**Hand-over after the visit to the online toy brand**

They want a gesture-sensing dancing toy robot: a small humanoid that glides over a table, spins, steps to its own music, lights its eyes and obeys a hand waved at its chest. It ships by parcel, straight to homes. Their returns for toys like this are breakage in the post, limbs forced by children, and robots that fall over. It is a cheap product, so cost matters a great deal. Volume is 200,000 a year.

What they need:

- **Carton:** 290 × 220 × 90 mm inside, with the robot upright and its arms partly raised for display. At most 450 g with its cell.
- **Post:** survives 0.8 m drops in that carton.
- **Dance:** glides at 0.1 m/s or faster and spins. It makes at least one full left-right step cycle a second, with the feet parting by 30 mm or more. The arms swing against the legs by at least 15° each way, and a child can also pose them.
- **Stability:** stands on a 10° slope, whichever way it faces and wherever its arms are.
- **Rough hands:** head and limb joints pass the EN 71-1 torque test, 0.34 N·m. If a child holds the body and shoves both feet the same way, 25 N at each sole breaks nothing.
- **Control:** tells a hand on the left from one on the right. It also obeys the brand's infrared handset, which sends at 38 kHz.
- **Power:** an hour of play, and a recharge in under three hours from the brand's 5 V lead with its 3.5 × 1.35 mm plug. The cell can be changed, but only with a tool, and no fastener may come loose from its cover.

Use is indoors, on dry, smooth floors and tables. Processes and suppliers are open.

The designer's answer:

## What the dance asks of the floor

Gliding, spinning and stepping all need force at the feet. I plan for 385 g, so 1.9 N rests on each boot. Turning on the spot should take about 0.4 N per boot, an estimate to be tested. The harder cases come from hands: 0.34 N·m at any joint, and 25 N at each sole with the body held.

## Two motors for three movements

Each boot gets a geared motor. Both forward is a glide. Driven against each other, the boots first swing the legs, and then turn the robot once the legs reach their stops. This works only if stepping is easier than turning. With greased pivots I estimate 0.2 N for a step, half of what a turn takes.

| Choice | Taken | Alternative | Why it loses |
|---|---|---|---|
| Source of the step | boots rolling against each other | third motor at the hips | another motor and gear train, for work the wheels can do |
| Ankle | pivot with parallel link | rigid | at 10° the toe roller, 42.5 mm ahead of the axle, lifts 42.5 × sin 10° = 7.4 mm |
| Reduction | three stages, 29.7:1 | two stages, 9.9:1 | 0.59 × 9.9 × 0.7 / 12 = 0.34 N per boot at rated torque, too little to turn |
| Hand sensing | two emitters, one receiver | one emitter | cannot tell left from right |

## The boot drive

A flat size 130 motor gives 0.59 mN·m at 2,900 rpm. Its gears are module 0.5: 10:30, 10:30 and 10:33.

- Speed: 2,900 / 29.7 = 98 rpm, which on 24 mm tyres is 0.12 m/s.
- Thrust: 0.59 × 29.7 × 0.7 = 12.3 mN·m, or 1.0 N per boot against the 0.4 N needed.
- Stalled: 3.5 × 29.7 × 0.7 = 73 mN·m, or 6 N at the tyres. That exceeds the weight on the boot, so on the floor the tyres slip first. Only a jammed wheel stalls the gears.

The steel axle runs in greased acetal bores. Two wheels carry the rear of each boot and a 12 mm roller carries the toe.

## Standing up straight

A link 11 mm ahead of the hip and ankle pivots makes each leg a parallelogram, so the sole stays flat and the torso upright. Play of 0.1 mm at 11 mm would let the head wander by 0.1 / 11 × 229 = 2 mm. A 5 N spring behind each ankle holds the play to one side.

The wheels stand only 7.5 mm behind the body's axis. With the centre of mass about 105 mm up (estimate), a 10° slope shifts its foot by 105 × tan 10° = 18.5 mm, and the robot would fall backward. A skid under each heel, 0.5 mm off the floor and reaching 24 mm back, is there to catch it. Leaning onto it adds 1.7°, so the shift becomes 105 × tan 11.7° = 22 mm. That leaves 2 mm before the arms turn back.

## Legs that swing the arms

A crank on each hip journal has a fork that works a ball on a central rocker, so one leg goes back as the other goes forward. The crank's 16 mm arm also pulls a rod to an 8 mm shoulder crank. A 10° stride gives asin(16 × sin 10° / 8) = 20° at the arm on average. Because the rod leans, it is about 18° forward and 23° back.

With 25 N at each sole:

- each rocker ball takes 25 × 103 / 12 = 215 N, which gives about 41 MPa beside the rocker's bore. Acetal bears that;
- each link takes 25 × 30 / 11 = 68 N. Its H-section buckles at π² × 2,200 × 88 / 103² = 180 N;
- the 3 mm rod that carries the links bends over 14 mm outside the pelvis: 68 × 14 / 2.65 = 360 MPa. It has the least in reserve, together with the four 3.4 mm ABS pegs under each crank, which bend at 25 × 103 / (4 × 6) × 1.3 / 3.9 = 36 MPa from torque. The ball's own 215 N adds up to 215 / 4 × 1.3 / 3.9 = 18 MPa, so 54 MPa in all, and ABS yields at about 40. The rod may yield too, as ISO 2338 pins are unhardened.

## Joints a child will force

A spring of about 29 N draws each shoulder hub against its crank. The joint slips at an estimated 55 mN·m, so the push rod sees only 55 / 8 = 7 N. The hub's end stops are on the torso. Shoulder lifts, elbows and wrists hold by rubber rings of 1.5 mm cord squeezed to 1.15 mm, and the neck by a foam washer. At hip and ankle the stops lie 11 mm from the pivot, so the torque test puts 340 / 11 = 31 N on them.

## Pieces and processes

At 200,000 a year moulds pay for every plastic piece. Shells split into halves along the limbs, so journals, flanges and bosses leave the mould without slides.

| Pieces | Material | Process and what it asks |
|---|---|---|
| Body, head and limb shells, soles, cell cover, speaker clamp | ABS | injection moulded; 1.7 mm shell walls, draft |
| Belt, button, thigh panels, fists | ABS | moulded, sprayed silver; separate, so no masking |
| Visor, ears, baffle, parallel links | ABS | moulded in colour |
| Chest windows, eye lens | PC | moulded; black that passes infrared, and red |
| Gearboxes, gears, wheels, idlers, cranks, rocker, push rods | acetal | moulded; slides well on steel and ABS |
| Motor pinions, shoulder hubs | PA6 | moulded; the pinion bears a press fit |
| Tyres | TPE | moulded, stretched over a ridge |
| Drive axles | steel C10C | cold headed, knurled, nickel plated |
| Springs; pads | spring steel; foam | coiled; die cut |
| Four boards | FR4 | etched and reflowed |

Motors, cell, speaker, charging socket, switch, connectors, plain pins, rubber rings and screws are bought.

## Eyes, ears and leads

The receiver sits between two 940 nm emitters, pulsed in turn, and also hears the handset. A black baffle stops light from leaking across behind the windows. Eighteen lamps shine through light pipes in the visor.

A 500 mAh lithium polymer cell lies under a flush cover in the back. The cover has two tongues and one captive screw. Motor leads climb inside the legs and through the hollow hip journals, where they barely bend. Eye leads pass down the neck. Loops in and beside the speaker clamp's channel give enough slack to plug in the chest while it is held 50 mm clear.

## Order of assembly and service

1. Build the gearboxes. Close a foot round each, then add shin and thigh.
2. Join the legs with the hip pin and link rod. Build the arms, head and chest.
3. Lay the torso back in a nest and fit speaker and cell board. Lay in pelvis, legs and arms, hook on the push rods, and screw down the speaker clamp.
4. Close the pelvis, lay in the head, plug in and close the chest.
5. Fit cell and cover.

Six screws from behind reopen the torso. The cell needs only its own screw.

## Check against the brief

| Target | Verdict |
|---|---|
| Carton 290 × 220 × 90 mm | met: 259 high, under 200 wide as posed, 76 deep |
| 450 g | 385 g estimated; to be weighed |
| 0.8 m drops | to be tested |
| Glide 0.1 m/s | met: 0.12 m/s at rated load |
| Spin | to be tested; 1.0 N available per boot |
| One step cycle a second | 1.7 by calculation, before reversing losses; to be tested |
| Feet part by 30 mm | met: 2 × 103 × sin 10° = 36 mm |
| Arms 15° each way, posable | met in the middle of the range: 18° forward, 23° back; less when an arm is posed near its end stop, where slipping the clutch takes 7 × 16 / 103 / 2 = 0.5 N per boot, more than a turn; a weaker clutch spring has to be worked out |
| 10° slope | to be tested; the skid has only about 2 mm in hand, which the arms may use up when turned back. The centre of mass in that pose has to be worked out first, and the skid lengthened if it falls short |
| 0.34 N·m | stops at every joint; to be tested |
| 25 N at each sole | missed by calculation: link rod at 360 MPa and crank pegs at up to 54 MPa, without reserve; needs a hardened rod and thicker pegs, then a test |
| Left and right hand, handset | to be tested |
| One hour of play | to be tested; allows a mean of 0.5 A |
| Recharge under 3 h | 500 mAh / 250 mA = 2 h plus the tail; to be tested. The socket is drawn for the 3.5 × 1.35 mm plug |
| Cell change | met: one captive screw |
| Low cost | not costed; moulds, parts and assembly have to be priced, and the brand asked for its target |

The trade-offs are mine:

- The hips have no slip clutch, which is why the crank pegs are overloaded. That stays open.
- There are no encoders, so moves are timed and will drift.
- The chest wall thins to about 0.9 mm under the windows.
- The 62 tapping screws cost assembly time.

design.py (build123d, millimetres) builds the pieces and their assembly, and ends with product, the parts list, where each made piece names the folder of its shop programs. Its other words: bodies: what moves as one, the first standing still; joins: how the copies of a body hold; joints: a tree, each at 0 in the pose drawn; stops: copies that meet at the end of a range; loops: pins that close a linkage; couples: gears, screws, belts and cables; followers: pushed along until they touch; rolls: how it runs on the floor; springs: their two ends; cables: drawn only; order: each copy with the way it comes from, and how far; show: about six seconds of the product at work; along: threaded on before the wire is fixed; yearly: how many are made in a year; spec: the ratings, loads, sizes and flows of such a product; turn: leaves its place by turning; drives: what moves each axis. Part 1 of 4:

FILE: design.py
"""Gesture-sensing dancing toy robot: moulded shells, a geared motor in each boot, legs that swing the arms."""
import math
import operator
from bisect import bisect
from functools import cache, reduce
from itertools import accumulate

from build123d import *


# Every moulded piece is built with the mould's pull along its own Z; the shells have Y upward.
# Body and arm shells: X toward the robot's left, Z forward. Leg shells and gearbox: X backward, Z toward its left.


def tan(degrees):
    return math.tan(math.radians(degrees))


def polar(radius, degrees, about=(0, 0)):
    return about[0] + radius * math.cos(math.radians(degrees)), about[1] + radius * math.sin(math.radians(degrees))


# ---------------------------------------------------------------- skeleton
WALL = 1.7
HEAD_H, HEAD_R, HEAD_TURN = 235, 23.8, -5
SHOULDER_X, SHOULDER_H = 38, 193.5
ARM_FORWARD, ARM_OUT, ELBOW_BEND = 21, 42, 14
UPPER_ARM, FOREARM = 33.5, 38.5
LEG_X, PIVOT_Y = 31.5, -3
HIP_H, KNEE_H, ANKLE_H = 133, 83, 30
HIP, KNEE, ANKLE = (PIVOT_Y, HIP_H), (PIVOT_Y + 0.5, KNEE_H), (PIVOT_Y, ANKLE_H)
STRIDE, NECK_SWING, ELBOW_SWING, WRIST_SWING, CLUTCH_SWING = 10, 20, 30, 90, 70  # to each side
LIFT_LOW, LIFT_HIGH = 30, 100  # from hanging straight

# ---------------------------------------------------------------- outer shapes
# Rows: height, from X, to X, depth on the -Z side, depth on the +Z side, fullness on each of these sides.
WAIST_H = 146
WAIST = [(WAIST_H, -24.8, 24.8, 15.3, 27.2, 3, 3.6), (155, -24.8, 24.8, 15.3, 27.2, 3, 3.6), (162, -25, 25, 15.3, 27.2, 3, 3.7),
         (170, -26, 26, 15.3, 27.2, 3, 3.7), (176, -25.5, 25.5, 14.5, 26.6, 3, 3.5), (183, -24, 24, 13, 23.5, 3, 3.2)]
PELVIS = [(117, -17.3, 17.3, 18, 21.7, 5.5, 5), (132, -17.5, 17.5, 19.4, 24, 7, 7), (139, -17.5, 17.5, 19.5, 24.5, 7, 7), (WAIST_H - 0.1, -17.5, 17.5, 19.5, 24.5, 7, 7)]
THIGH = [(68, -24, 9, 16, 15.8, 5, 5), (77, -26.5, 10, 16.3, 15.3, 4.8, 4.2), (85, -30, 9.5, 17, 14.5, 4.6, 3.3), (100, -30.5, 8, 18, 13.8, 4.5, 2.4), (110, -29.8, 8, 18, 13.8, 4.5, 2.2),
         (116, -28.8, 8.3, 16.3, 13.8, 4.7, 2.2), (123, -27, 8.8, 13.6, 13.8, 5, 2.2), (129, -24.5, 9, 13.2, 13.6, 5.3, 2.2), (143.7, -22.3, 9, 13.2, 13.2, 5.5, 2.3)]
SHIN = [(15, -24, 18, 25.6, 25.8, 6, 6), (26, -26.8, 20, 25.6, 25.8, 5.2, 5.2), (35, -28.2, 20.5, 24.9, 25, 4.2, 4.2), (42, -28, 19, 22.7, 22.8, 3.6, 3.6), (50, -27.2, 16.5, 20.2, 20, 3.4, 3.3),
        (63, -25, 12, 16.3, 15.7, 3.4, 3.2), (73, -22.3, 8, 13, 12.4, 3.4, 3.2), (81, -20.5, 6, 11.5, 11.3, 3.4, 3.2), (91, -19.5, 5, 11.3, 11, 3.4, 3.2)]
SOLE_H = 2
SHOE = [(SOLE_H, -45.5, 25.3, 24.6, 24.6, 4.2, 4.2), (7, -47.3, 26.1, 25.8, 25.8, 4.4, 4.4), (12.5, -48.5, 26.3, 26.2, 26.2, 4.6, 4.6), (24, -46.3, 24, 24.2, 24.2, 4.2, 4.2)]
UPPER_ARM_ROWS = [(-43, -13, 13.5, 13.8, 13.8, 2.3, 2.3), (-32, -13.2, 13.2, 13.5, 13.5, 2.3, 2.3), (-23, -11.7, 11, 12.3, 12.3, 2.6, 2.6), (-12, -10.2, 9.8, 11.4, 11.4, 3, 3),
                  (-3, -9.7, 9.5, 11, 11, 3, 3), (9.5, -9.5, 9.5, 10.8, 10.8, 3, 3)]
FOREARM_ROWS = [(-FOREARM, -14, 14.5, 13, 13, 2.8, 2.8), (-29, -15, 15.8, 14.3, 14.3, 2.6, 2.6), (-21, -15.6, 15.8, 14.6, 14.6, 2.5, 2.5), (-15, -15.3, 14.3, 13.8, 13.8, 2.4, 2.4),
                (-10.5, -12.8, 11.8, 12, 12, 2.2, 2.2), (-7.5, -9, 8.6, 9.4, 9.4, 2, 2), (-4.5, -6.5, 6.5, 7, 7, 2, 2)]
# Contours: depth, then the points that steer an outline. The chest's run over its left half, from the bottom to the top.
CHEST_RIM = [(0, 172), (19, 172), (24, 164), (28, 158), (34, 160), (34.5, 174), (33, 186), (39.5, 194.5), (47.5, 202.5), (47.5, 213.5), (39, 216.5), (25, 212), (12, 210.5), (0, 210.5)]
CHEST_FRONT = [(0, CHEST_RIM),
               (14, [(0, 172.4), (19, 172.4), (24, 164.4), (28, 158.4), (33.6, 160.4), (34.1, 174), (32.6, 186), (39.1, 194.7), (47, 202.6), (46.8, 213), (38.6, 216), (25, 211.5), (12, 210), (0, 210)]),
               (25, [(0, 173), (19, 173), (24, 165.5), (27.5, 160), (32.6, 161.5), (33.3, 174), (32, 186), (37.5, 194), (43, 200), (41.5, 207), (35, 210.5), (23, 209.5), (12, 209.5), (0, 209.5)]),
               (28.7, [(0, 174.5), (15, 174.5), (20, 174.5), (23.5, 174.5), (26, 176), (26, 180), (25, 185), (25, 190), (25, 194), (23.5, 197), (20, 199), (15, 201), (8, 202), (0, 202)]),
               (28.9, [(0, 178), (2, 178.5), (3.5, 179.5), (4.5, 181), (5.3, 182.3), (5.8, 184), (6, 186), (6, 188), (5.8, 190), (5.3, 191.5), (4.5, 192.3), (3.5, 192.8), (2, 193), (0, 193)])]
CHEST_BACK = [(depth, [(min(x, 28 + (x - 28) * narrower), y) for x, y in points]) for (_, points), depth, narrower in zip(CHEST_FRONT, (0, 11, 19, 21, 21.2), (1, 0.92, 0.55, 1, 1))]
INSTEP = [(0, [(-30, 8), (-46, 8), (-46.3, 16), (-46, 24), (-39, 27), (-26, 29), (-14, 36.8), (6, 36.8), (15.5, 35), (23, 27), (24, 16), (23.5, 8), (8, 8), (-10, 8)]),
          (11, [(-30, 8.4), (-45.5, 8.4), (-45.8, 16), (-45.5, 23.6), (-38.6, 26.7), (-25.9, 28.7), (-13.9, 36.5), (6, 36.5), (15.3, 34.7), (22.7, 26.8), (23.7, 16), (23.2, 8.4), (8, 8.4), (-10, 8.4)]),
          (21.5, [(-30, 8.8), (-40, 8.8), (-40.5, 15.5), (-39, 21.5), (-33, 25), (-24, 27.5), (-13, 36), (5.5, 36), (13.5, 32.5), (21.8, 25), (23.2, 16), (22.7, 8.8), (8, 8.8), (-10, 8.8)]),
          (22.6, [(-22, 10), (-30, 10), (-31, 14), (-29.5, 18), (-24, 21), (-17, 24.5), (-10, 33.5), (3, 33.5), (10.5, 28), (18.5, 23), (21, 15.5), (20.5, 10), (8, 10), (-10, 10)])]
HAND_RIM = [(-6.5, 0), (4, 0), (10.5, -1), (12.5, -8), (11.5, -16), (10, -23), (3, -22.5), (0, -17), (-2.5, -12), (-7, -8)]
HAND = [(depth, [(3.5 + (x - 3.5) * size, -10 + (y + 10) * size) for x, y in HAND_RIM]) for depth, size in ((0, 1), (6, 0.98), (9.3, 0.9), (9.5, 0.5))]
# Edges, as corners (x, y, radius) of what is cut away.
SHOE_TOP = [(-60, 24.5), (-45, 21, 20), (-29, 14.5, 25), (32, 14.5), (32, 40), (-60, 40)]
SHIN_HEM = [(-40, 5), (30, 5), (30, 38), (14, 35.5, 6), (6, 16.8, 11), (-12.5, 16.3, 10), (-22.5, 34, 6), (-40, 36)]
THIGH_HEM = [(-40, 60), (20, 60), (20, 78), (7, 74.5, 3), (-4, 71, 8), (-17, 69, 8), (-24, 78, 4), (-40, 80.5)]
CUFF_HEM = [(-20, -15), (20, -15), (20, -0.3), (11, -1.3, 10), (0, -5.8, 12), (-11, -1.3, 10), (-20, -0.3)]  # about the elbow, square to the forearm

# ---------------------------------------------------------------- fastening
SCREW_D, SCREW_L, SMALL_D, SMALL_L = 2.3, 8, 2, 6
PILOT_D, CLEAR_D, SMALL_PILOT_D, SMALL_CLEAR_D = 1.8, 2.5, 1.55, 2.2
BOSS_D, TUBE_D, WELL_D, SMALL_BOSS_D = 4.8, 7.6, 5, 4.2
SOCKET, SEAT, LEAD_IN = 0.8, 1.4, 0.3
PIN_D, THIN_PIN_D, PEG_D = 3, 2, 2.4
RUN, GRIP, GLUE = 0.2, 0.05, 0.1  # play of a moulded bearing; interference of a pressed pin; play of a peg that is bonded with solvent
PIN_PLAY = 0.1  # of the pins and balls that hold the robot upright
RING_CORD, RING_ROOM = 1.5, 1.15  # rubber friction rings are squeezed by 23 %
PAD_T, PAD_ROOM = 2, 1.35  # foam is squeezed by a third
TWIST = 0.34  # N m: the torque test of EN 71-1, which every stop bears
LINE_W, WIDE_LINE_W, LINE_DEEP, RELIEF = 0.6, 0.9, 0.25, 0.5
# Screws that close the shells: place, and how far the pilot hole runs from the parting.
FOOT_SCREWS = [((-42, 15), 13), ((15, 28), 14)]
SHIN_SCREWS = [((-22.6, 48), 12), ((6.9, 62), 8.5)]
THIGH_SCREWS = [(KNEE, 13), ((-4, 121), 11)]
PELVIS_SCREWS = [((x, 122.6), 15) for x in (-6.5, 6.5)]
TORSO_SCREWS = [((x * way, y), depth) for x, y, depth in ((19.5, 154, 18), (27.2, 168.5, 16), (17, 205, 16)) for way in (-1, 1)]
HEAD_SCREWS = [((0, 15.5), 10.5), ((-9, -12.5), 10.5), ((9, -12.5), 10.5)]
FOREARM_SCREWS = [((x, -23), 10.5) for x in (-7, 7)]
FIST_SCREWS = [((5, -11.5), 7.5)]
ARM_PIVOTS = [((0, 0), 9), ((0, -UPPER_ARM), 11.3)]

# ---------------------------------------------------------------- boot drive
MODULE, SHIFT, BACKLASH, MESH_PLAY = 0.5, 0.3, 0.04, 0.05
PINION_TEETH, WHEEL_TEETH, OUTPUT_TEETH = 10, 30, 33
RATIO = (WHEEL_TEETH / PINION_TEETH) ** 2 * OUTPUT_TEETH / PINION_TEETH
FACE, FACE_GAP = 2, 0.2
TYRE_D, RIM_D, WHEEL_W, WHEEL_Z, ARCH_GAP = 24, 20, 3.6, 16.8, 1
AXLE_D, AXLE_END, AXLE_COLLAR_D, AXLE_COLLAR_L, AXLE_PLAY = 2.5, 19.5, 3.6, 1, 0.12
PINION_FACE, PINION_HUB_D, BORE_FLOOR = 3, 4, 0.9
MOTOR, AXLE, FIRST_STAGE_ANGLE = (-16, 13.2), (7.5, TYRE_D / 2), 30
# Flat brushed motor, size 130: can, bearing bosses, shaft, two M2 holes, terminals.
MOTOR_D, MOTOR_FLATS, MOTOR_L, MOTOR_BOSS_D, MOTOR_SHAFT_L, MOTOR_HOLES = 20.4, 15.4, 25.1, 6.15, 11.8, 12.4
MOTOR_FRONT_BOSS, MOTOR_REAR_BOSS, MOTOR_TAGS = 1.6, 2.1, {1: (7.6, -1.7), -1: (-7.6, 1.7)}
MOTOR_RPM, MOTOR_RATED, MOTOR_STALL, GEAR_EFFICIENCY = 2900, 0.00059, 0.0035, 0.7  # at 3 V; torques in N m
CASE_Z, CASE_WALL = 7.1, 1.3
FLOOR_Z, MOTOR_SEAT_Z = CASE_Z + CASE_WALL, CASE_Z + 1
STAGE_Z = [FLOOR_Z + FACE_GAP + k * (FACE + FACE_GAP) for k in range(4)]  # output gear, second gear, first gear, lid
LID_Z = STAGE_Z[3]
CASE_HALF = LID_Z + CASE_WALL
CASE = [(-32, 5.4, 3), (-10, 5.4, 10), (4.5, 1.7, 10), (17.8, 1.7, 10), (17.8, 14.5, 10), (9, 30.5, 9), (-4, 34, 3.4), (-13, 26, 6), (-33.5, 20.5, 3)]
CASE_SCREWS, CASE_POST, CASE_POST_Z = [(-29.5, 8.2), (-6, 7)], (-30, 17), 19
COMPOUND_GATE_R, OUTPUT_GATE_R, WHEEL_GATE_R, STUB_WAY_W, STUB_WAY_DEEP = 3, 5.5, 4, 1.6, 0.35
IDLER_D, IDLER_W, IDLER_PLAY, IDLER_PIN_L = 12, 11.4, 0.5, 36
IDLER = (-35, IDLER_D / 2)
SOLE_FROM, SOLE_TO, SOLE_HALF, SOLE_T = -27.5, 17, 20.9, 1.4
SOLE_SCREWS, SOLE_SCREW_Z, LUG_H = (-2.4, 13), 3.6, 6.2
SKID_H, SKID_HALF = 0.5, 8  # a skid under the heel catches the robot when it leans back, up to a slope of 10 degrees
SKID = [(19, 3.2), (21.5, SKID_H, 0.6), (24.2, SKID_H, 0.4), (24.2, 5.5)]

# ---------------------------------------------------------------- leg linkage
LINK_AHEAD, LINK_W, LINK_T, LINK_RIB, LINK_WEB, LINK_EYE_D, LINK_FUNNEL = 11, 6.4, 7, 1.5, 2, 7.2, 1
LINK_TOP, LINK_FOOT = (PIVOT_Y - LINK_AHEAD, HIP_H), (PIVOT_Y - LINK_AHEAD, ANKLE_H)
PIVOT_PIN_L, LINK_ROD_L, LINK_PIN_L = 50, 70, 16
LINK_CHEEK, LINK_GUIDE_H = LINK_T / 2 + RUN, 124
ANKLE_STOP_R, ANKLE_STOP_ANGLE, ANKLE_STOP_D = 11, 225, 3.4
# A spring behind each ankle presses with 5 N, and keeps all the play of link, cranks and rocker on one side.
HEEL_SPRING, HEEL_WIRE, HEEL_D, HEEL_COILS, HEEL_FREE, HEEL_FITTED, HEEL_GUIDE = (8.5, 37), 0.5, 5, 8, 21, 15, 3
INSTEP_HALF = INSTEP[-1][0]
KNEE_KEY, KNEE_KEY_D, KNEE_PAD_Z = (-12.5, 85.5), 3.6, 11.5
JOURNAL_D, JOURNAL_RING, PLUG_WAY = 16, 4.7, (-2.35, 2.35, 2.8, 6.4)  # the motor's plug passes through the journal's end
CRANK_X, CRANK_T, CRANK_R, CRANK_NOTCH = 11, 3, 9.4, 3
CRANK_PEG_R, CRANK_PEG_D, CRANK_PEG_ANGLES = 6, 3.4, (28, 152, 208, 332)
JOURNAL_Z = CRANK_X + CRANK_T - LEG_X
HIP_ARM, FORK_ARM, SHOULDER_ARM = 16, 12, 8
FORK = [(0, 9), (-10, 8.2, 3), (-13.6, 5.6, 1)]
ROCKER_T, ROCKER_W, ROCKER_NECK, ROCKER_ARM, ROCKER_END, ROCKER_POST_D, BALL_D = 4, 12.1, 4.6, 12.5, 13.9, 7, 6
ROD_T, ROD_W, ROD_SHANK, ROD_PEG_D = 2.4, 4.4, 3.4, 2.6
ROD_FOOT, ROD_TOP = Vector(0, PIVOT_Y - HIP_ARM, HIP_H), Vector(0, SHOULDER_ARM, SHOULDER_H)
ROD_L = (ROD_TOP - ROD_FOOT).length

# ---------------------------------------------------------------- leg trim
KNEE_DISC_D, KNEE_DISC_Z = 18, {1: 16.3, -1: 18.8}
ANKLE_DISC_D, ANKLE_DISC_Z = 21, {1: 28.3, -1: 26.8}
INSTEP_BLOCK, INSTEP_BLOCK_Z = [(-25.8, 24), (-4, 24), (-4, 41, 3), (-25.8, 41, 10)], 11
TOE_CAP, TOE_HALF = [(-52, 12.5), (-23, 12.5), (-23, 33), (-52, 33)], 20.5
SHIN_PANEL, SHIN_BEAD_W = [(-35, 39.3), (-18, 39.3, 3.5), (-15, 76), (-35, 76)], 2.4
SHIN_LINE = [(-35, 39.3), (-21, 39.3), (-18.8, 40.2), (-17.7, 42.5), (-15.2, 74)]
THIGH_SHIELD = [(-38, 85.5), (-24, 83.5, 2), (-24, 112, 20), (-20, 131, 2), (-38, 131)]
THIGH_LINE = [(-24, 86), (-24, 109), (-23.4, 115), (-20.5, 129)]
THIGH_LIP = [(-38, 66), (-6, 66), (-15, 74, 4), (-23, 82, 4), (-38, 84)]
THIGH_PANEL, PANEL_T, PANEL_RIM = [(-22.5, 110.5, 5.5), (-7, 110.5, 5.5), (-5, 139, 5.5), (-18.5, 139, 5.5)], 1.8, 1.3
PANEL_SCREW, PANEL_PEG, PANEL_SEAT_Z, PANEL_PEG_Z = (-12.5, HIP_H), (-14, 116), 9.8, 6.5

# ---------------------------------------------------------------- pelvis and torso
COLLAR_HALF, COLLAR_Z, COLLAR_FLANGE_H = 15, {1: 20, -1: 13}, WAIST_H + WALL + 0.2
PELVIS_LINE = [(-16, 142), (-6, 142), (-3.4, 135), (3.4, 135), (6, 142), (16, 142)]
JACK, JACK_W, JACK_L, JACK_Z = (0, 141.5), 5, 9, -17.3  # socket for a 3.5 x 1.35 charging plug
CHEST_LINE_X = 21.3
CHEST_VENTS, VENT_W = [[(15.6, 199.5), (16.1, 207)], [(18.7, 199.5), (19.3, 207)]], 1.7  # blind
WINDOW_H, WINDOWS, WINDOW_SEAT_Z, WINDOW_FACE_Z = 180.6, [(-10, 6.6), (0, 7.4), (10, 6.6)], 27.3, 29.4
BAFFLE_W, BAFFLE_WALL, BAFFLE_TAPER, HOOD_D, HOOD_BORE = 9.6, (4.55, 5.85), 7, 4.9, 3.1
EMITTER_FLANGE_D, RECEIVER_FLANGE_D = 8, 8.3
BADGE_H, BADGE_W = 190.3, 8
BADGE_WING, WING_LINE = [(5, 187), (14, 192.3), (5, 190.6)], [(4.6, 188.6), (9.6, 190.5)]
BUTTON, BUTTON_D, BUTTON_SEAT_Z, BUTTON_FACE_Z, BUTTON_PLAY, SWITCH_STROKE = (0, 163.2), 9, 25.2, 31, 0.4, 0.3
BUTTON_STROKE = BUTTON_PLAY + SWITCH_STROKE
BELT_DROP, BELT_HALF, BELT_T, BELT_PEG_X = 7.6, 3.7, 2.1, 13
BEAD_H, BEAD_DROP, BEAD_HALF = 153.6, 4.6, 2.75
NECK_COLLAR_D, NECK_TOP_H = 24, 213.5
NECK_D, NECK_SPIGOT_D, NECK_FLANGE_D, NECK_LUG_R, NECK_LUG_W, NECK_FLANGE_H, FLANGE_T = 13, 12, 16, 9.8, 3.6, 207.9, 1.6
SHELF_LEAD_IN = 0.7
TIE_Y, TIE_W, LEAD_SLOT = -22.3, 2.5, 1.4  # the eye lead's cable tie rests on a slotted wall in the neck
ARMHOLE_HIGH, ARMHOLE_DEEP = 15, {1: 19.5, -1: 15.5}
BEARING_X, BEARING_T, SHOULDER_JOURNAL_D = 22, 2.9, 12
HUB_RIM, HUB_RIM_FROM = 9.3, 50  # the rim that lies between the arm's cheeks, and its first angle
HUB_X, HUB_D, HUB_NECK_W, WEB_T = 25.2, 16, 7, 4
HUB_LUG_R, HUB_LUG_T, HUB_JOURNAL_D, HUB_JOURNAL_L, HUB_SHAFT_L = 11, 2.4, 8, 4.5, 13.2
WASHER, WASHER_T, CLUTCH_LIFT = (3.2, 9), 0.8, 0.3  # large washer ISO 7093 M3
SPRING_WIRE, SPRING_D, SPRING_COILS, SPRING_FREE, SPRING_FITTED = 0.9, 7, 3.5, 10.5, 7
# Boards, cell and speaker
MAIN_Z, MAIN_T, MAIN_BOARD = 16, 1.6, (-20.3, 20.3, 157.5, 200.5)
MAIN_SCREWS = [(x, y) for y in (167, 196.5) for x in (-15.5, 15.5)]
SENSOR_Z, THIN_BOARD_T, SENSOR_SCREWS = 20.3, 1, [(x, WINDOW_H) for x in (-17.5, 17.5)]
SENSOR_BOARD = (-21, 21, WINDOW_H - 5, WINDOW_H + 9)
# JST PH and Molex PicoBlade connectors: pitch, length beyond the pins, width, height of the socket, height with its plug.
SERIES = {"PH": (2, 1.9, 4.5, 6, 8), "PicoBlade": (1.25, 1.75, 3.2, 4.2, 5.7)}
# Sockets on the back of the main board: place, number of pins, series. The charging lead alone has three, so that it fits no other socket.
PLUGS = {"cell": ((16, 175), 2, "PH"), "left motor": ((6, 169.5), 2, "PicoBlade"), "right motor": ((-6, 169.5), 2, "PicoBlade"), "speaker": ((-16, 175), 2, "PicoBlade"),
         "charge": ((0, 169.5), 3, "PicoBlade"), "eyes": ((-2.1, 191), 4, "PicoBlade"), "sensor": ((0, 197), 5, "PicoBlade")}
SENSOR_WIRES, WIRE_PITCH, LEAD_D, CELL_LEAD_D = (0, WINDOW_H + 6.8), 1.4, 0.9, 1.1
PACK, PACK_Z = (-28, 28, 170.3, 202.5), -24.8
CELL_H, CELL_L, CELL_W, CELL_T = 186.4, 37, 25, 6  # lithium polymer cell, size 602535
COVER_FROM, COVER_TO, COVER_HALF, COVER_T, COVER_RIB, COVER_RIB_H = -19, 26.3, 14.3, 1.8, 1.4, 3.5
COVER_SCREW, COVER_BOSS_Z, COVER_NECK_D, RETAINER, RETAINER_T = (22.8, CELL_H), PACK_Z + 3, 1.4, (1.6, 4), 0.4
INSERT_D, INSERT_L, INSERT_Z = 3, 4, COVER_BOSS_Z + RETAINER_T + RUN
TONGUES, TONGUE_W, TONGUE_L, TONGUE_T = (-7, 7), 5, 2.3, 1.2
COVER_Z = PACK_Z + COVER_T
BAY_Z, BAY_END, FENCE_T, FENCE_H = COVER_Z + PAD_ROOM + CELL_T, 25.3, 1, 1.8
CELL_BOARD, CELL_BOARD_Z, CELL_BOARD_SCREW = (11.6, 25.7, 173.9, 180.3), -9.2, (14.4, 177.1)
CELL_PLUG, CELL_WIRES, CELL_WIRE_PITCH = (22.7, 177.1), (18.7, 177.1), 2
SPEAKER, SPEAKER_D, SPEAKER_Z, SPEAKER_T = (0, 165), 27, -11, 4.5
SPEAKER_SLOTS = [(-9, 5), (-6, 8), (-3, 9.5), (0, 10), (3, 9.5)]  # height from its middle, half length
CLAMP_SCREWS, CLAMP_Z, CLAMP_T = [(0, 184), (0, 196)], SPEAKER_Z + SPEAKER_T + PAD_ROOM, 1.4
CLAMP_FROM, CLAMP_TO, CLAMP_TOP_Z, CLAMP_FIN_Z, CLAMP_WING_X = 158, 199, 8.6, -11, 16.5
LOOP_Z, LOOP_R = 2, 3.4  # of the leads' service loops

# ---------------------------------------------------------------- head and arms
VISOR_R, FACE_Z, VISOR_TOP_Z, VISOR_DOME_R, VISOR_T = 18.2, 12.4, 21.6, 30, 1.3
EYE_H, EYE_DOT_D, EYE_ROW, EYE_BRIDGE = -1, 2.8, 2.9, 1.4
VISOR_FLAT = 0.2  # under the skirt, for the stub of its gate
EYE_PLAY = 0.45  # of the light pipes' tips in the visor's holes
EYE_COLUMNS = [way * (3 + 3.9 * column) for way in (-1, 1) for column in range(3)]
EYE_DOTS = [(x, EYE_H + EYE_ROW * row) for x in EYE_COLUMNS for row in (-1, 0, 1)]
EYE_SCREWS, EYE_WIRES = [(0, EYE_H + y) for y in (-8.3, 8.3)], (-6.8, EYE_H - 7)
EYE_PLUG_WAY = (EYE_WIRES[0] - 3.7, EYE_WIRES[0] + 3.7, EYE_WIRES[1] - 1.6, EYE_WIRES[1] + 2.2)
VISOR_SCREWS, VISOR_BOSS_Z = [polar(15, angle) for angle in (45, 135, 270)], FACE_Z - 1.6
EAR_D, EAR_X, EAR_RIB_X = 18.6, 22.8, 18.1
ELBOW_BALL_R, RECESS_D, POST_D, KEY_W = 11, 8.9, 7.4, 2.2
WRIST_D, WRIST_FLANGE_D, WRIST_SPIGOT_D, LUG_W = 7, 10.5, 4, 4
PIVOT_MEET = -WEB_T / 2 - RING_ROOM
THUMB_ROOT, KNUCKLES = (1.5, -6.5), [(-0.8, -18.6), (-10, -14.8)]
FINGER = [(6, -19.3), *KNUCKLES, (-8.3, -10.3)]


# ---------------------------------------------------------------- shaping helpers
def section(y, x0, x1, depth, fullness, lean, tilt, skew, sink):
    """Half an outline across a limb: it leans in from the parting for draft, and starts `sink` beyond it."""
    side, half, high = math.copysign(1, depth), (x1 - x0) / 2, abs(depth)
    quarter = [(math.cos(t) ** (2 / fullness), math.sin(t) ** (2 / fullness)) for t in (k * math.pi / 10 for k in range(1, 5))]
    quarter = [(1, 0), (1, quarter[0][1] * 0.45), *quarter]
    crown = (2 + quarter[-1][1]) / 3
    lean = min(lean * high / half, 0.5)
    spots = [(u * (1 - lean * v), v / crown) for u, v in [*quarter, (0, 1), *((-u, v) for u, v in quarter[::-1])]]
    poles = [Vector(x0 + half * (1 + u + skew * (1 - u * u)), y + tilt * z, side * z) for u, v in spots for z in [v * (high + sink) - sink]]
    curve = Edge.make_bspline(poles, [0, 0, 0, *range(11), 10, 10, 10], 3)
    return Wire([curve, Edge.make_line(poles[-1], poles[0])])


def rounded(row, depth, how):
    """Rows that close an end over `depth`: as a "barrel" about Z, as a "hip" that is a dome on its +Z side, or "flat" with an edge of that radius."""
    y, x0, x1, low, high, *fullness = row
    middle, rows = (x0 + x1) / 2, []
    for f in (0.2, 0.4, 0.6, 0.8, 0.93, 1):
        barrel = 1 - (1 - f) ** 3 * 0.8
        across, below, above = {"barrel": (f, barrel, barrel), "hip": (f, barrel, f), "flat": (1, 1, 1)}[how]
        edge = abs(depth) * (1 - f) * (how == "flat")
        rows.append((y + depth * (1 - math.sqrt(1 - f * f)), middle + (x0 - middle) * across + edge, middle + (x1 - middle) * across - edge, low * below - edge, high * above - edge, *fullness))
    return rows


def even(rows, count):
    """Rows at even steps, on curves that pass through the given ones and never overshoot them."""
    steps = [math.hypot(b[0] - a[0], max(abs(v - u) for u, v in zip(a[1:5], b[1:5]))) for a, b in zip(rows, rows[1:])]
    rates = [[(v - u) / h for u, v in zip(a, b)] for a, b, h in zip(rows, rows[1:], steps)]
    slopes = [rates[0], *([2 * p * q / (p + q) if p * q > 0 else 0 for p, q in zip(a, b)] for a, b in zip(rates, rates[1:])), rates[-1]]
    run, out = [0, *accumulate(steps)], []
    for i in range(count):
        k = min(bisect(run, s := i * run[-1] / (count - 1)), len(steps)) - 1
        t, h = (s - run[k]) / steps[k], steps[k]
        out.append([(1 + 2 * t) * (1 - t) ** 2 * a + t * (1 - t) ** 2 * h * p + t * t * (3 - 2 * t) * b + t * t * (t - 1) * h * q
                    for a, b, p, q in zip(rows[k], rows[k + 1], slopes[k], slopes[k + 1])])
    return out


def limb(rows, side, wall=0.0, start=None, end=None, skew=0.0, count=20):
    """One half of a smooth body, lofted along Y. With a wall it is the room inside, which runs past the parting and past an open end."""
    def slope(rows, k, i):
        a, b = rows[max(k - 1, 0)], rows[min(k + 1, len(rows) - 1)]
        return (b[i] - a[i]) / (b[0] - a[0])

    rows = [(r[0], *(r[i] + wall * math.hypot(1, slope(rows, k, i)) * (1 if i == 1 else -1) for i in range(1, 5)), *r[5:]) for k, r in enumerate(rows)]
    for way, how in ((1, start), (-1, end)):
        first, *rest = rows[::way]
        first = (first[0] + way * (wall if how else -bool(wall)), *first[1:])
        rows = ((rounded(first, way * max(how[0] - wall, 1), how[1]) if how else [first]) + rest)[::way]
    rows, outlines = even(rows, count), []
    for k, (y, x0, x1, low, high, full_low, full_high) in enumerate(rows):
        steep = min(math.hypot(1, max(abs(slope(rows, k, 1)), abs(slope(rows, k, 2)))), 5)
        tilt = tan(1) * (1 - 2 * (y - rows[0][0]) / (rows[-1][0] - rows[0][0]))
        depth, fullness = (high, full_high) if side > 0 else (-low, full_low)
        outlines.append(section(y, x0, x1, depth, fullness, tan(1.6) * steep, tilt, skew, 0.3 + abs(wall) * 0.4))
    return Solid.make_loft(outlines)


def pillow(contours, side, wall=0.0, mirrored=False, count=9):
    """One half of a smooth body, lofted along the pull through outlines that shrink toward its crown. With a wall it is the room inside."""
    nets = []
    for k, (depth, points) in enumerate(contours):
        net = [Vector(x, y, depth) for x, y in (points + [(-x, y) for x, y in points[-2:0:-1]] if mirrored else points)]
        turn = math.copysign(1, sum(p.cross(q).Z for p, q in zip(net, net[1:] + net[:1])))
        rise = 2 * k / (len(contours) - 1)
        sink = Vector(0, 0, wall * min(rise, 1) if k else abs(wall) * 0.4)
        nets.append([p + Vector(0, 0, turn).cross(after - before).normalized() * (wall * min(2 - rise, 1)) - sink
                     for before, p, after in zip(net[-1:] + net[:-1], net, net[1:] + net[:1])])

    def blend(nets, t):
        return nets[0] if len(nets) == 1 else blend([[p + (q - p) * t for p, q in zip(a, b)] for a, b in zip(nets, nets[1:])], t)

    outlines = [[(p.X, p.Y, p.Z * side) for p in blend(nets, k / (count - 1))] for k in range(count)]
    return Solid.make_loft([Wire([Edge.make_bspline(poles, range(len(poles) + 1), 3, periodic=True)]) for poles in outlines])


def post(at, d, z0, z1, draft=0.6):
    """A round post or hole along Z, `d` across at z0; the draft narrows it toward z1."""
    plane, length = Plane((*at, z0), x_dir=(1, 0, 0), z_dir=(0, 0, z1 - z0)), abs(z1 - z0)
    return Solid.make_cone(d / 2, d / 2 - length * tan(draft), length, plane) if draft else Solid.make_cylinder(d / 2, length, plane)


def sleeve(inside, outside, length):
    with BuildPart() as part:
        with BuildSketch():
            Circle(outside / 2)
            Circle(inside / 2, mode=Mode.SUBTRACT)
        extrude(amount=length)
    return part.part


def bore(at, d, mouth, end):
    """A deep hole for a pin, `d` across at its far end and wider toward its mouth."""
    return post(at, d, end, mouth, -0.55)


def outline(corners, z=0.0, inset=0.0):
    """A closed line through corners (x, y) or (x, y, radius), moved inward by `inset`."""
    points = [Vector(c[0], c[1], z) for c in corners]
    turn = math.copysign(1, sum(p.cross(q).Z for p, q in zip(points, points[1:] + points[:1])))
    stops = []
    for k, corner in enumerate(corners):
        before, after = (points[k] - points[k - 1]).normalized(), (points[(k + 1) % len(points)] - points[k]).normalized()
        point = points[k] + Vector(0, 0, turn).cross(before + after) * (inset / (1 + before.dot(after)))
        if len(corner) == 2:
            stops.append([point])
            continue
        half_turn = math.acos(before.dot(after)) / 2
        radius = max(corner[2] - inset * turn * math.copysign(1, before.cross(after).Z), 0.1)
        back = radius * math.tan(half_turn)
        stops.append([point - before * back, point + (after - before).normalized() * (radius / math.cos(half_turn) - radius), point + after * back])
    edges = []
    for here, following in zip(stops, stops[1:] + stops[:1]):
        edges += [Edge.make_three_point_arc(*here)] if len(here) == 3 else []
        edges.append(Edge.make_line(here[-1], following[0]))
    return Wire(edges)


def prism(corners, z0, z1, draft=0.6, inset=0.0):
    """A rib, pad or pocket along Z with that outline at z0; the draft narrows it toward z1."""
    if not draft:
        return Solid.extrude(Face(outline(corners, z0, inset)), (0, 0, z1 - z0))
    return Solid.make_loft([outline(corners, z0, inset), outline(corners, z1, inset + abs(z1 - z0) * tan(draft))], ruled=True)


def oblong(x0, x1, y0, y1, *radius):
    return [(x0, y0, *radius), (x1, y0, *radius), (x1, y1, *radius), (x0, y1, *radius)]


def turned(profile, at=(0, 0, 0), axis=(0, 0, 1)):
    """A body of revolution from corners (radius, along) or (radius, along, edge radius)."""
    plane = Plane(at, x_dir=(1, 0, 0) if axis[2] else (0, 0, 1), z_dir=axis)
    return Solid.revolve(Plane.XZ * Face(outline(profile)), 360, Axis.Z).moved(Location(plane))


def stripe(points, width):
    """The corners of a narrow band along a line of points."""
    ways = [(Vector(b) - Vector(a)).normalized() for a, b in zip(points, points[1:])]
    offsets = [Vector(0, 0, 1).cross(a + b) * (width / 2 / (1 + a.dot(b))) for a, b in zip(ways[:1] + ways, ways + ways[-1:])]
    return [(x + o.X * way, y + o.Y * way) for way in (1, -1) for (x, y), o in list(zip(points, offsets))[::way]]


def arc_slot(about, radius, middle, pin_d, z, z0, z1):
    """The slot in which a pin ends the stride each way, where it lies at z; it widens from z0 toward z1."""
    swing = STRIDE - math.degrees(RUN / radius)
    arcs = {end: Wire([Edge.make_circle(radius, Plane((*about, end)), middle - swing, middle + swing)]) for end in (z0, z1)}
    return Solid.make_loft([arc.offset_2d(pin_d / 2 + RUN + (end - z) * math.copysign(tan(1), z1 - z0)) for end, arc in arcs.items()], ruled=True)


def flipped(corners):
    return [(-c[0], *c[1:]) for c in corners]


def half_space(side):
    return Solid.make_box(400, 600, 100, Plane((-200, -200, 0 if side > 0 else -100)))


def hollow(side, rooms):
    """Trims the piece that is being built at its parting, and takes its rooms out one by one."""
    for room in (half_space(-side), *rooms):
        add(room, mode=Mode.SUBTRACT)


def within(features, middles, side):
    """Bosses and ribs, cut off where they reach the middle of their shell's wall."""
    with BuildPart() as trimmed:
        add(features)
        add(reduce(operator.sub, middles, half_space(side)), mode=Mode.SUBTRACT)
    return trimmed.part


def raised(corners, skin, side, z0=0.0, inset=0.0, z1=35.0):
    """A relief panel: what lies inside both an outline and a skin that is a little larger than the shell."""
    with BuildPart() as panel:
        add(prism(corners, z0 * side, z1 * side, 1, inset))
        add(skin, mode=Mode.INTERSECT)
    return panel.part


def panel_lines(lines, floors, z0=3.0, side=1, width=LINE_W):
    """Shallow grooves along lines of points, down to a skin that is a little smaller than the shell."""
    with BuildPart() as grooves:
        add([prism(stripe(points, width), z0 * side, 40 * side, 0) for points in lines])
        for floor in floors:
            add(floor, mode=Mode.SUBTRACT)
    return grooves.solids()


def hem(corners, side):
    """What is cut off a half shell to give an open end its edge, with draft."""
    return prism(corners, 0, 35 * side, -1)


# A screwed joint: the boss of one half stands in a socket under the screw well of the other. `side` is that of the half.
def boss(at, side, meet=0.0):
    return post(at, BOSS_D, meet - side * SOCKET, 35 * side, -0.6)


def led_in(at, d, mouth, end, draft=0.0):
    """A hole along Z with a lead-in chamfer at its mouth."""
    depth = abs(end - mouth)
    return turned([(0, 0), (d / 2 + LEAD_IN, 0), (d / 2, LEAD_IN), (d / 2 - depth * tan(draft), depth), (0, depth)], (*at, mouth), (0, 0, math.copysign(1, end - mouth)))


def pilot(at, side, depth, meet=0.0):
    return led_in(at, PILOT_D, meet - side * SOCKET, depth * side, 0.6)


def tube(at, side, meet=0.0, d=0.0):
    return post(at, d or TUBE_D, meet, 35 * side, -0.6)


def socket(at, side, meet=0.0):
    return led_in(at, BOSS_D + 0.15, meet, meet + side * SOCKET)


def well(at, side, meet=0.0):
    seat = SOCKET + SEAT
    return turned([(0, SOCKET), (CLEAR_D / 2, SOCKET), (CLEAR_D / 2, seat), (WELL_D / 2, seat), (WELL_D / 2 + 0.45, 40), (0, 40)], (*at, meet), (0, 0, side))


def small_pilot(at, mouth, end):
    return led_in(at, SMALL_PILOT_D + 0.05, mouth, end, 0.6)


def screw_at(at, side, meet=0.0):
    return facing(at, meet + side * (SOCKET + SEAT), side)


def facing(at, z, side):
    """The place of a piece whose own +Z looks along `side`."""
    return Pos(*at, z) * Rot(0 if side > 0 else 180, 0, 0)


def mirror_of(piece, plane):
    with BuildPart() as other_hand:
        add(piece)
        mirror(about=plane, mode=Mode.REPLACE)
    return other_hand.part


# ---------------------------------------------------------------- boot drive
def crossing(a, to_a, b, to_b):
    """The upper point that lies at these distances from two others."""
    span = math.dist(a, b)
    turn = math.acos((to_a ** 2 + span ** 2 - to_b ** 2) / (2 * to_a * span))
    return polar(to_a, math.degrees(math.atan2(b[1] - a[1], b[0] - a[0]) + turn), a)


def meshed(driver, turn, driven, teeth):
    """How far a wheel is turned so that a pinion's tooth stands in its gap."""
    line = math.degrees(math.atan2(driven[1] - driver[1], driven[0] - driver[0]))
    return line + 180 + 180 / teeth + (line - turn) * PINION_TEETH / teeth


CENTRES, LAST_CENTRES = (MODULE * (PINION_TEETH + teeth) / 2 + MESH_PLAY for teeth in (WHEEL_TEETH, OUTPUT_TEETH))
FIRST_GEAR = polar(CENTRES, FIRST_STAGE_ANGLE, MOTOR)
SECOND_GEAR = crossing(FIRST_GEAR, CENTRES, AXLE, LAST_CENTRES)
FIRST_TURN = meshed(MOTOR, 0, FIRST_GEAR, WHEEL_TEETH)
SECOND_TURN = meshed(FIRST_GEAR, FIRST_TURN, SECOND_GEAR, WHEEL_TEETH)
OUTPUT_TURN = meshed(SECOND_GEAR, SECOND_TURN, AXLE, OUTPUT_TEETH)
COMPOUND_GEARS = [(FIRST_GEAR, STAGE_Z[1], FIRST_TURN), (SECOND_GEAR, STAGE_Z[0], SECOND_TURN)]
MOTOR_SCREWS = [(MOTOR[0] + way * MOTOR_HOLES / 2, MOTOR[1]) for way in (-1, 1)]
PINION_Z = STAGE_Z[2] + FACE - PINION_FACE
PINION_L = CASE_Z + MOTOR_SHAFT_L + BORE_FLOOR - PINION_Z
GEAR_PIN_L, GEAR_PIN_Z = 8, (FLOOR_Z - 0.4, FLOOR_Z - 0.9)


def gear_face(teeth, shift, z=0.0):
    """Involute teeth of 20 degrees, the first one on +X."""
    pitch = MODULE * teeth / 2
    base, tip, root = pitch * math.cos(math.radians(20)), pitch + MODULE * (1 + shift), pitch - MODULE * (1.25 - shift)

    def half_angle(radius):
        pressure = math.acos(min(base / radius, 1))
        at_pitch = (MODULE * (math.pi / 2 + 2 * shift * tan(20)) - BACKLASH) / (2 * pitch)
        return math.degrees(at_pitch + tan(20) - math.radians(20) - math.tan(pressure) + pressure)

    radii, edges = (root, (max(base, root) + pitch) / 2, pitch + MODULE * shift, tip), []
    for middle in (360 * k / teeth for k in range(teeth)):
        up, down = ([(*polar(r, middle + way * half_angle(r)), z) for r in radii] for way in (-1, 1))
        following = (*polar(root, middle + 360 / teeth - half_angle(root)), z)
        edges += [Edge.make_line(*up[:2]), Edge.make_three_point_arc(*up[1:]), Edge.make_line(up[3], down[3]),
                  Edge.make_three_point_arc(*down[:0:-1]), Edge.make_line(down[1], down[0]), Edge.make_line(down[0], following)]
    return Face(Wire(edges))


def shaft_hole(d, mouth=0.0, end=20.0):
    return led_in((0, 0), d, mouth, end)


def make_pinion():
    """It is pressed on until the motor's shaft meets the floor of its hub."""
    with BuildPart() as pinion:
        extrude(gear_face(PINION_TEETH, SHIFT), PINION_FACE, dir=(0, 0, 1))
        add(post((0, 0), PINION_HUB_D, PINION_FACE, PINION_L, 1))
        add(shaft_hole(THIN_PIN_D - GRIP, end=PINION_L - BORE_FLOOR), mode=Mode.SUBTRACT)
    return pinion.part


def make_compound_gear():
    with BuildPart() as gear:
        extrude(gear_face(PINION_TEETH, SHIFT), FACE + FACE_GAP, dir=(0, 0, 1))
        extrude(gear_face(WHEEL_TEETH, -SHIFT, FACE + FACE_GAP), FACE, dir=(0, 0, 1))
        add(shaft_hole(THIN_PIN_D + 0.12), mode=Mode.SUBTRACT)
    return gear.part


def make_output_gear():
    """It is narrow enough to clear the wheel of the gear beside it when both take up their end play."""
    width = FACE - FACE_GAP
    with BuildPart() as gear:
        extrude(gear_face(OUTPUT_TEETH, -SHIFT), width, dir=(0, 0, 1))
        with BuildSketch(Plane.XY.offset(width)):
            Circle(AXLE_D / 2 + 1.4)
        extrude(amount=LID_Z - FACE_GAP - STAGE_Z[0] - width, taper=0.6)
        add(shaft_hole(AXLE_D - GRIP), mode=Mode.SUBTRACT)
    return gear.part


def axle_profile():
    end, body, collar, seat = THIN_PIN_D / 2, AXLE_D / 2, AXLE_COLLAR_D / 2, STAGE_Z[0]
    tip = [(body, WHEEL_Z - 0.3), (end, WHEEL_Z), (end, AXLE_END - 0.2), (end - 0.2, AXLE_END), (0, AXLE_END)]
    return [*((r, -z) for r, z in tip[::-1]), (body, seat - AXLE_COLLAR_L), (collar, seat - AXLE_COLLAR_L), (collar, seat), (body, seat), *tip]


def make_drive_axle():
    """Knurled under the gear, which stops on its collar, and under both wheels. Its thin ends pass clear through the gear and the bearings."""
    with BuildPart() as axle:
        with BuildSketch(Plane.XZ):
            Polygon(*axle_profile(), align=None)
        revolve(axis=Axis.Z)
    return axle.part


def make_wheel():
    """The tyre is stretched over the rim and its ridge. The axle's end stops on the floor of the hub."""
    rim, hub = RIM_D / 2, 2.4
    with BuildPart() as wheel:
        with BuildSketch(Plane.XZ):
            Polygon((0, 0), (rim, 0), (rim, 1.2), (rim + 0.6, 1.2), (rim + 0.6, WHEEL_W - 1.2), (rim, WHEEL_W - 1.2), (rim, WHEEL_W), (rim - 1.3, WHEEL_W),
                    (rim - 1.4, 1.4), (hub + 0.1, 1.4), (hub, WHEEL_W), (0, WHEEL_W), align=None)
        revolve(axis=Axis.Z)
        add(shaft_hole(THIN_PIN_D - GRIP, end=AXLE_END - WHEEL_Z), mode=Mode.SUBTRACT)
    return wheel.part


def make_tyre():
    """Drawn as moulded, 2.5 % smaller than its rim."""
    bore = RIM_D / 2 - 0.25
    with BuildPart() as tyre:
        with BuildSketch(Plane.XZ) as tread:
            Polygon((bore, 0), (TYRE_D / 2, 0), (TYRE_D / 2, WHEEL_W), (bore, WHEEL_W), (bore, WHEEL_W - 1.2), (bore + 0.65, WHEEL_W - 1.2), (bore + 0.65, 1.2), (bore, 1.2), align=None)
            fillet(tread.vertices().group_by(Axis.X)[-1], 0.8)
        revolve(axis=Axis.Z)
    return tyre.part


def make_idler():
    """A crowned roller, cored from both ends. Its end play leaves room for the stub of its gate."""
    rim, end = IDLER_D / 2, IDLER_W / 2
    half = [(rim - 0.1, end), (rim - 1.4, end), (rim - 1.55, 0.7), (2.4, 0.7), (2.25, end), (0, end)]
    with BuildPart() as idler:
        with BuildSketch(Plane.XZ):
            Polygon(*[(r, -z) for r, z in half[::-1]], (rim, 0), *half, align=None)
        revolve(axis=Axis.Z)
        add(shaft_hole(THIN_PIN_D + RUN, -end), mode=Mode.SUBTRACT)
    return idler.part


def sole_pilots():
    return [turned([(0, 0), (SMALL_PILOT_D / 2, 0), (SMALL_PILOT_D / 2, 5.2), (0, 5.2)], (y, LUG_H, SOLE_SCREW_Z), (0, 1, 0)) for y in SOLE_SCREWS]


def stub_way(at, radius, z, way):
    """A ring groove in the gearbox's wall, in which the stub of a gear's or wheel's gate runs free."""
    inner, outer, floor = radius - STUB_WAY_W / 2, radius + STUB_WAY_W / 2, z + way * STUB_WAY_DEEP
    return turned([(inner, z), (outer, z), (outer, floor), (inner, floor)], (*at, 0))


def make_gearbox_base():
    """A tray for the gears. The motor hangs on its floor; sleeves reach across the boot for the axle and the ankle pin."""
    bearing, wide = (AXLE_D + AXLE_PLAY) / 2, AXLE_COLLAR_D / 2 + RUN
    with BuildPart() as base:
        add(prism(CASE, CASE_Z, LID_Z))
        add(Solid.make_loft([outline(CASE, LID_Z, CASE_WALL - 0.08), outline(CASE, FLOOR_Z, CASE_WALL)], ruled=True), mode=Mode.SUBTRACT)
        add([post(at, SMALL_BOSS_D, LID_Z, FLOOR_Z - 0.1, -0.6) for at in CASE_SCREWS])
        add([post(FIRST_GEAR, 4, STAGE_Z[1] - 0.1, CASE_Z + 0.1, 0), post(SECOND_GEAR, 4.4, CASE_Z, CASE_Z - 0.8, 0)])
        add([post(ANKLE, 6, CASE_Z, -CASE_HALF), post(AXLE, 6.2, CASE_Z, -CASE_HALF), post(CASE_POST, 4, CASE_Z, -CASE_POST_Z, 0.55)])
        add([prism(oblong(y - reach, y + 2, LUG_H, LUG_H + 6.2), CASE_Z, SOLE_SCREW_Z - 2) for y, reach in zip(SOLE_SCREWS, (2, 4))])
        add([post(MOTOR, MOTOR_BOSS_D + 0.1, CASE_Z, FLOOR_Z, 0), *(post(at, d, z, FLOOR_Z, 0) for at in MOTOR_SCREWS for d, z in ((SMALL_CLEAR_D, CASE_Z), (4.3, MOTOR_SEAT_Z))),
             post(ANKLE, PIN_D + 0.1, -CASE_HALF, FLOOR_Z, -0.55),
             turned([(0, -CASE_HALF), (bearing, -CASE_HALF), (bearing, 3 - CASE_HALF), (wide - 0.25, 3.4 - CASE_HALF), (wide, FLOOR_Z), (0, FLOOR_Z)], (*AXLE, 0)),
             *(post(at, THIN_PIN_D + 0.03, z, STAGE_Z[1], 0) for at, z in zip((FIRST_GEAR, SECOND_GEAR), GEAR_PIN_Z)),
             *(small_pilot(at, LID_Z, FLOOR_Z + 0.5) for at in CASE_SCREWS), *sole_pilots(), stub_way(AXLE, OUTPUT_GATE_R, FLOOR_Z, -1)], mode=Mode.SUBTRACT)
    return base.part


def make_gearbox_cover():
    with BuildPart() as cover:
        extrude(Face(outline(CASE, LID_Z)), CASE_WALL, dir=(0, 0, 1))
        add([post(SECOND_GEAR, 3.9, LID_Z, STAGE_Z[2] - 0.1, 0), post(FIRST_GEAR, 4.4, CASE_HALF, CASE_HALF + 0.6, 0), post(CASE_POST, 3.55, CASE_HALF, CASE_POST_Z, 0)])
        add([post(at, THIN_PIN_D + 0.06, STAGE_Z[1], z + GEAR_PIN_L + 0.1, 0) for at, z in zip((FIRST_GEAR, SECOND_GEAR), GEAR_PIN_Z)], mode=Mode.SUBTRACT)
        add([stub_way(FIRST_GEAR, COMPOUND_GATE_R, LID_Z, 1), stub_way(AXLE, WHEEL_GATE_R, CASE_HALF, -1)], mode=Mode.SUBTRACT)
        for places, d in (([MOTOR], PINION_HUB_D + 0.6), ([AXLE], AXLE_D + AXLE_PLAY), ([ANKLE], PIN_D + 0.1), (CASE_SCREWS, SMALL_CLEAR_D)):
            with Locations(*[(*at, CASE_HALF) for at in places]):
                Hole(d / 2)
    return cover.part

def make_sole():
    """Built upright, X toward the robot's left. It is notched for the wheels and the gearbox, and screwed to the gearbox."""
    front, back, half, low = SOLE_FROM + 0.3, SOLE_TO - 0.4, SOLE_HALF - 0.2, SOLE_H + 0.3
    with BuildPart() as sole:
        extrude(Face(outline([(-half, front + 0.2, 1), (half, front + 0.2, 1), (half, -9, 1), (CASE_Z - 0.1, -9), (CASE_Z - 0.1, back, 1),
                              (0.5 - WHEEL_Z, back, 1), (0.5 - WHEEL_Z, -2.5, 1), (-half, -2.5, 1)], low)), SOLE_T, dir=(0, 0, 1))
        add([post((SOLE_SCREW_Z, y), 6.6, low + SOLE_T, LUG_H, 1) for y in SOLE_SCREWS])
        with Locations(*[facing((SOLE_SCREW_Z, y), low, -1) for y in SOLE_SCREWS]):
            CounterBoreHole(SMALL_CLEAR_D / 2, 2.1, LUG_H - SEAT - low)
    return sole.part


# ---------------------------------------------------------------- foot
def shoe(side, wall=0.0):
    return limb(SHOE, side, wall, start=(2.5, "flat"), skew=0.12, count=24)


def shoe_top(side, wall=0.0):
    return hem([(c[0], c[1] - wall, *c[2:]) for c in SHOE_TOP], side)


def instep_block(side, wall=0.0):
    return Solid.make_loft([outline(INSTEP_BLOCK, -side * (0.3 + wall), wall), outline(INSTEP_BLOCK, side * (INSTEP_BLOCK_Z - wall), wall + 0.25)], ruled=True)


@cache
def foot_bodies(side, wall=0.0):
    return [shoe(side, wall).cut(shoe_top(side, wall)), pillow(INSTEP, side, wall), instep_block(side, wall)]


def foot_notches(side):
    """Openings for the sole, the tyres, the idler, the parallel link and the motor's leads."""
    return [prism(oblong(SOLE_FROM, SOLE_TO, -4, SOLE_H + WALL + 0.7), 0, side * SOLE_HALF),
            bore(AXLE, TYRE_D + 2 * ARCH_GAP, 0, side * (WHEEL_Z + WHEEL_W + ARCH_GAP)),
            prism(oblong(IDLER[0] - 6.3, SOLE_FROM + 1, -3, SOLE_H + WALL + 1.5), 0, side * (IDLER_W / 2 + IDLER_PLAY)),
            prism(oblong(LINK_FOOT[0] - 5.7, LINK_FOOT[0] + 5.7, 33, 46), 0, side * LINK_CHEEK),
            prism(oblong(-0.5, 3.7, 32, 42), 0, side * 2, 0)]


def foot_pockets(side):
    return [post(ANKLE, PIN_D + PIN_PLAY, side * CASE_HALF, side * 30, -0.8), post(LINK_FOOT, PIN_D, side * (LINK_PIN_L / 2 + WALL), side * 30, -0.8),
            *(well(at, side) for at, _ in FOOT_SCREWS if side < 0), arc_slot(ANKLE, ANKLE_STOP_R, ANKLE_STOP_ANGLE, ANKLE_STOP_D, side * (INSTEP_HALF - WALL), side * 20, side * 24)]


@cache
def foot_half(side):
    """Both halves carry the link's pin on a ribbed boss, and half of the heel spring's seat."""
    inner_z, pad, spigot = side * (CASE_HALF + RUN / 2), HEEL_D / 2 + 0.9, HEEL_D / 2 - HEEL_WIRE - RUN
    with BuildPart() as foot:
        add([*foot_bodies(side), prism(SKID, 0, side * SKID_HALF),
             turned([(0, -2.2), (pad, -2.2), (pad, -0.03), (spigot, 0), (spigot - 0.3, HEEL_GUIDE), (0, HEEL_GUIDE)], (*HEEL_SPRING, 0), (0, 1, 0))])
        for skin in (shoe(side, -RELIEF).cut(shoe_top(side, -RELIEF)), pillow(INSTEP, side, -RELIEF)):
            add(raised(TOE_CAP, skin, side, z1=TOE_HALF))
        hollow(side, foot_bodies(side, WALL))
        add(within([post(ANKLE, 6.4, inner_z, side * 30, -0.6), post(CASE_POST, 6.4, inner_z, side * 30, -0.6),
                    post(LINK_FOOT, 6.2, side * LINK_CHEEK, side * 30, -0.55), prism(oblong(LINK_FOOT[0] - 0.7, LINK_FOOT[0] + 0.7, ANKLE_H, 45), side * LINK_CHEEK, side * 30, -0.55),
                    prism([(IDLER[0] - 2.3, 1), (IDLER[0] + 2.3, 1), (IDLER[0] + 2.3, IDLER[1] + 2.3, 2.2), (IDLER[0] - 2.3, IDLER[1] + 2.3, 2.2)], side * (IDLER_W / 2 + IDLER_PLAY), side * 30, -0.6),
                    *((boss if side > 0 else tube)(at, side) for at, _ in FOOT_SCREWS)], foot_bodies(side, WALL / 2), side))
        add([*foot_notches(side), *foot_pockets(side), led_in(CASE_POST, 3.7, inner_z, side * (CASE_POST_Z + 0.3)),
             bore(IDLER, THIN_PIN_D, side * IDLER_W / 2, side * (IDLER_PIN_L / 2 + 0.2)), led_in(LINK_FOOT, PIN_D + PIN_PLAY, side * LINK_CHEEK, side * (LINK_PIN_L / 2 + 0.2)),
             *(pilot(at, side, depth) if side > 0 else socket(at, side) for at, depth in FOOT_SCREWS)], mode=Mode.SUBTRACT)
    return foot.part


def make_left_outer_foot():
    return foot_half(1)


def make_left_inner_foot():
    return foot_half(-1)


def make_right_outer_foot():
    return mirror_of(foot_half(1), Plane.XY)


def make_right_inner_foot():
    return mirror_of(foot_half(-1), Plane.XY)


# ---------------------------------------------------------------- shin
@cache
def shin(side, wall=0.0):
    return limb(SHIN, side, wall, count=16)


def shin_rooms(side, wall):
    """The outer ankle disc stands out far enough to be cored."""
    return [shin(side, wall), *([post(ANKLE, ANKLE_DISC_D - 2 * wall, 20, ANKLE_DISC_Z[1] - 0.6 - wall, 5)] if side > 0 else [])]


def shin_pockets(side):
    return [hem(SHIN_HEM, side), hem(oblong(-30, 15, SHIN[-1][0] - 1, 100), side), post(KNEE, (BOSS_D if side > 0 else TUBE_D) + 0.35, side * 6, side * 20, 0),
            post(KNEE_KEY, KNEE_KEY_D + 0.1, side * 6, side * 20, 0), *(well(at, side) for at, _ in SHIN_SCREWS if side < 0)]


def heel_cup(side):
    """Ribs that seat the heel spring's upper end."""
    x, seat, inner = HEEL_SPRING[0], HEEL_SPRING[1] + HEEL_FITTED, HEEL_D / 2 + RUN
    leg = [(inner, seat), (inner, seat - HEEL_GUIDE), (inner + 1.2, seat - HEEL_GUIDE), (inner + 1.2, seat + 1.3)]
    return [prism([(x + dx, y) for dx, y in leg + flipped(leg[::-1])], 0, side * 30, -0.55), prism(oblong(x - 0.55, x + 0.55, seat - HEEL_GUIDE, seat + 0.5), side * inner, side * 30, -0.55)]


@cache
def shin_half(side):
    """A peg beside the ankle ends the boot's swing in the foot's slot."""
    face, rim = ANKLE_DISC_Z[side], ANKLE_DISC_D / 2
    with BuildPart() as half:
        add([shin(side), raised(SHIN_PANEL, shin(side, -RELIEF), side), raised(SHIN_HEM, shin(side, -RELIEF), side, inset=-SHIN_BEAD_W),
             post(KNEE, 10.4, side * 8, side * KNEE_PAD_Z, 0), post(KNEE_KEY, KNEE_KEY_D + 2.8, side * 8, side * KNEE_PAD_Z, 0),
             turned([(0, 22), (rim + 2.4, 22), (rim + 2.1, 24), (rim, face, 0.8), (rim - 1.9, face), (rim - 2.4, face - 0.6), (0, face - 0.6)], (*ANKLE, 0), (0, 0, side))])
        hollow(side, shin_rooms(side, WALL))
        add([post(ANKLE, 6.4, side * (INSTEP_HALF + RUN), side * (face - 1.2), -0.6),
             post(polar(ANKLE_STOP_R, ANKLE_STOP_ANGLE, ANKLE), ANKLE_STOP_D, side * (INSTEP_HALF - WALL), side * 24.6, -0.6),
             within([*heel_cup(side), *((boss if side > 0 else tube)(at, side) for at, _ in SHIN_SCREWS)], [shin(side, WALL / 2)], side)])
        add(panel_lines([SHIN_LINE], [shin(side, LINE_DEEP)], 0, side, WIDE_LINE_W), mode=Mode.SUBTRACT)
        add([*shin_pockets(side), led_in(ANKLE, PIN_D + PIN_PLAY, side * (INSTEP_HALF + RUN), side * (PIVOT_PIN_L / 2 + 0.15)),
             *(pilot(at, side, depth) if side > 0 else socket(at, side) for at, depth in SHIN_SCREWS)], mode=Mode.SUBTRACT)
    return half.part


def make_left_outer_shin():
    return shin_half(1)


def make_left_inner_shin():
    return shin_half(-1)


def make_right_outer_shin():
    return mirror_of(shin_half(1), Plane.XY)


def make_right_inner_shin():
    return mirror_of(shin_half(-1), Plane.XY)


# ---------------------------------------------------------------- thigh
@cache
def thigh(side, wall=0.0):
    return limb(THIGH, side, wall, end=(12, "hip"), skew=0 if side > 0 else -0.2, count=24)


def thigh_rooms(side, wall):
    journal = [post(HIP, JOURNAL_D - 1.7 * wall, -8, JOURNAL_Z + 0.85 * wall)] if side < 0 else []
    return [thigh(side, wall), post(KNEE, KNEE_DISC_D + 2 - 2 * wall, -side, side * (KNEE_DISC_Z[side] - 0.6 - wall), 3), *journal]
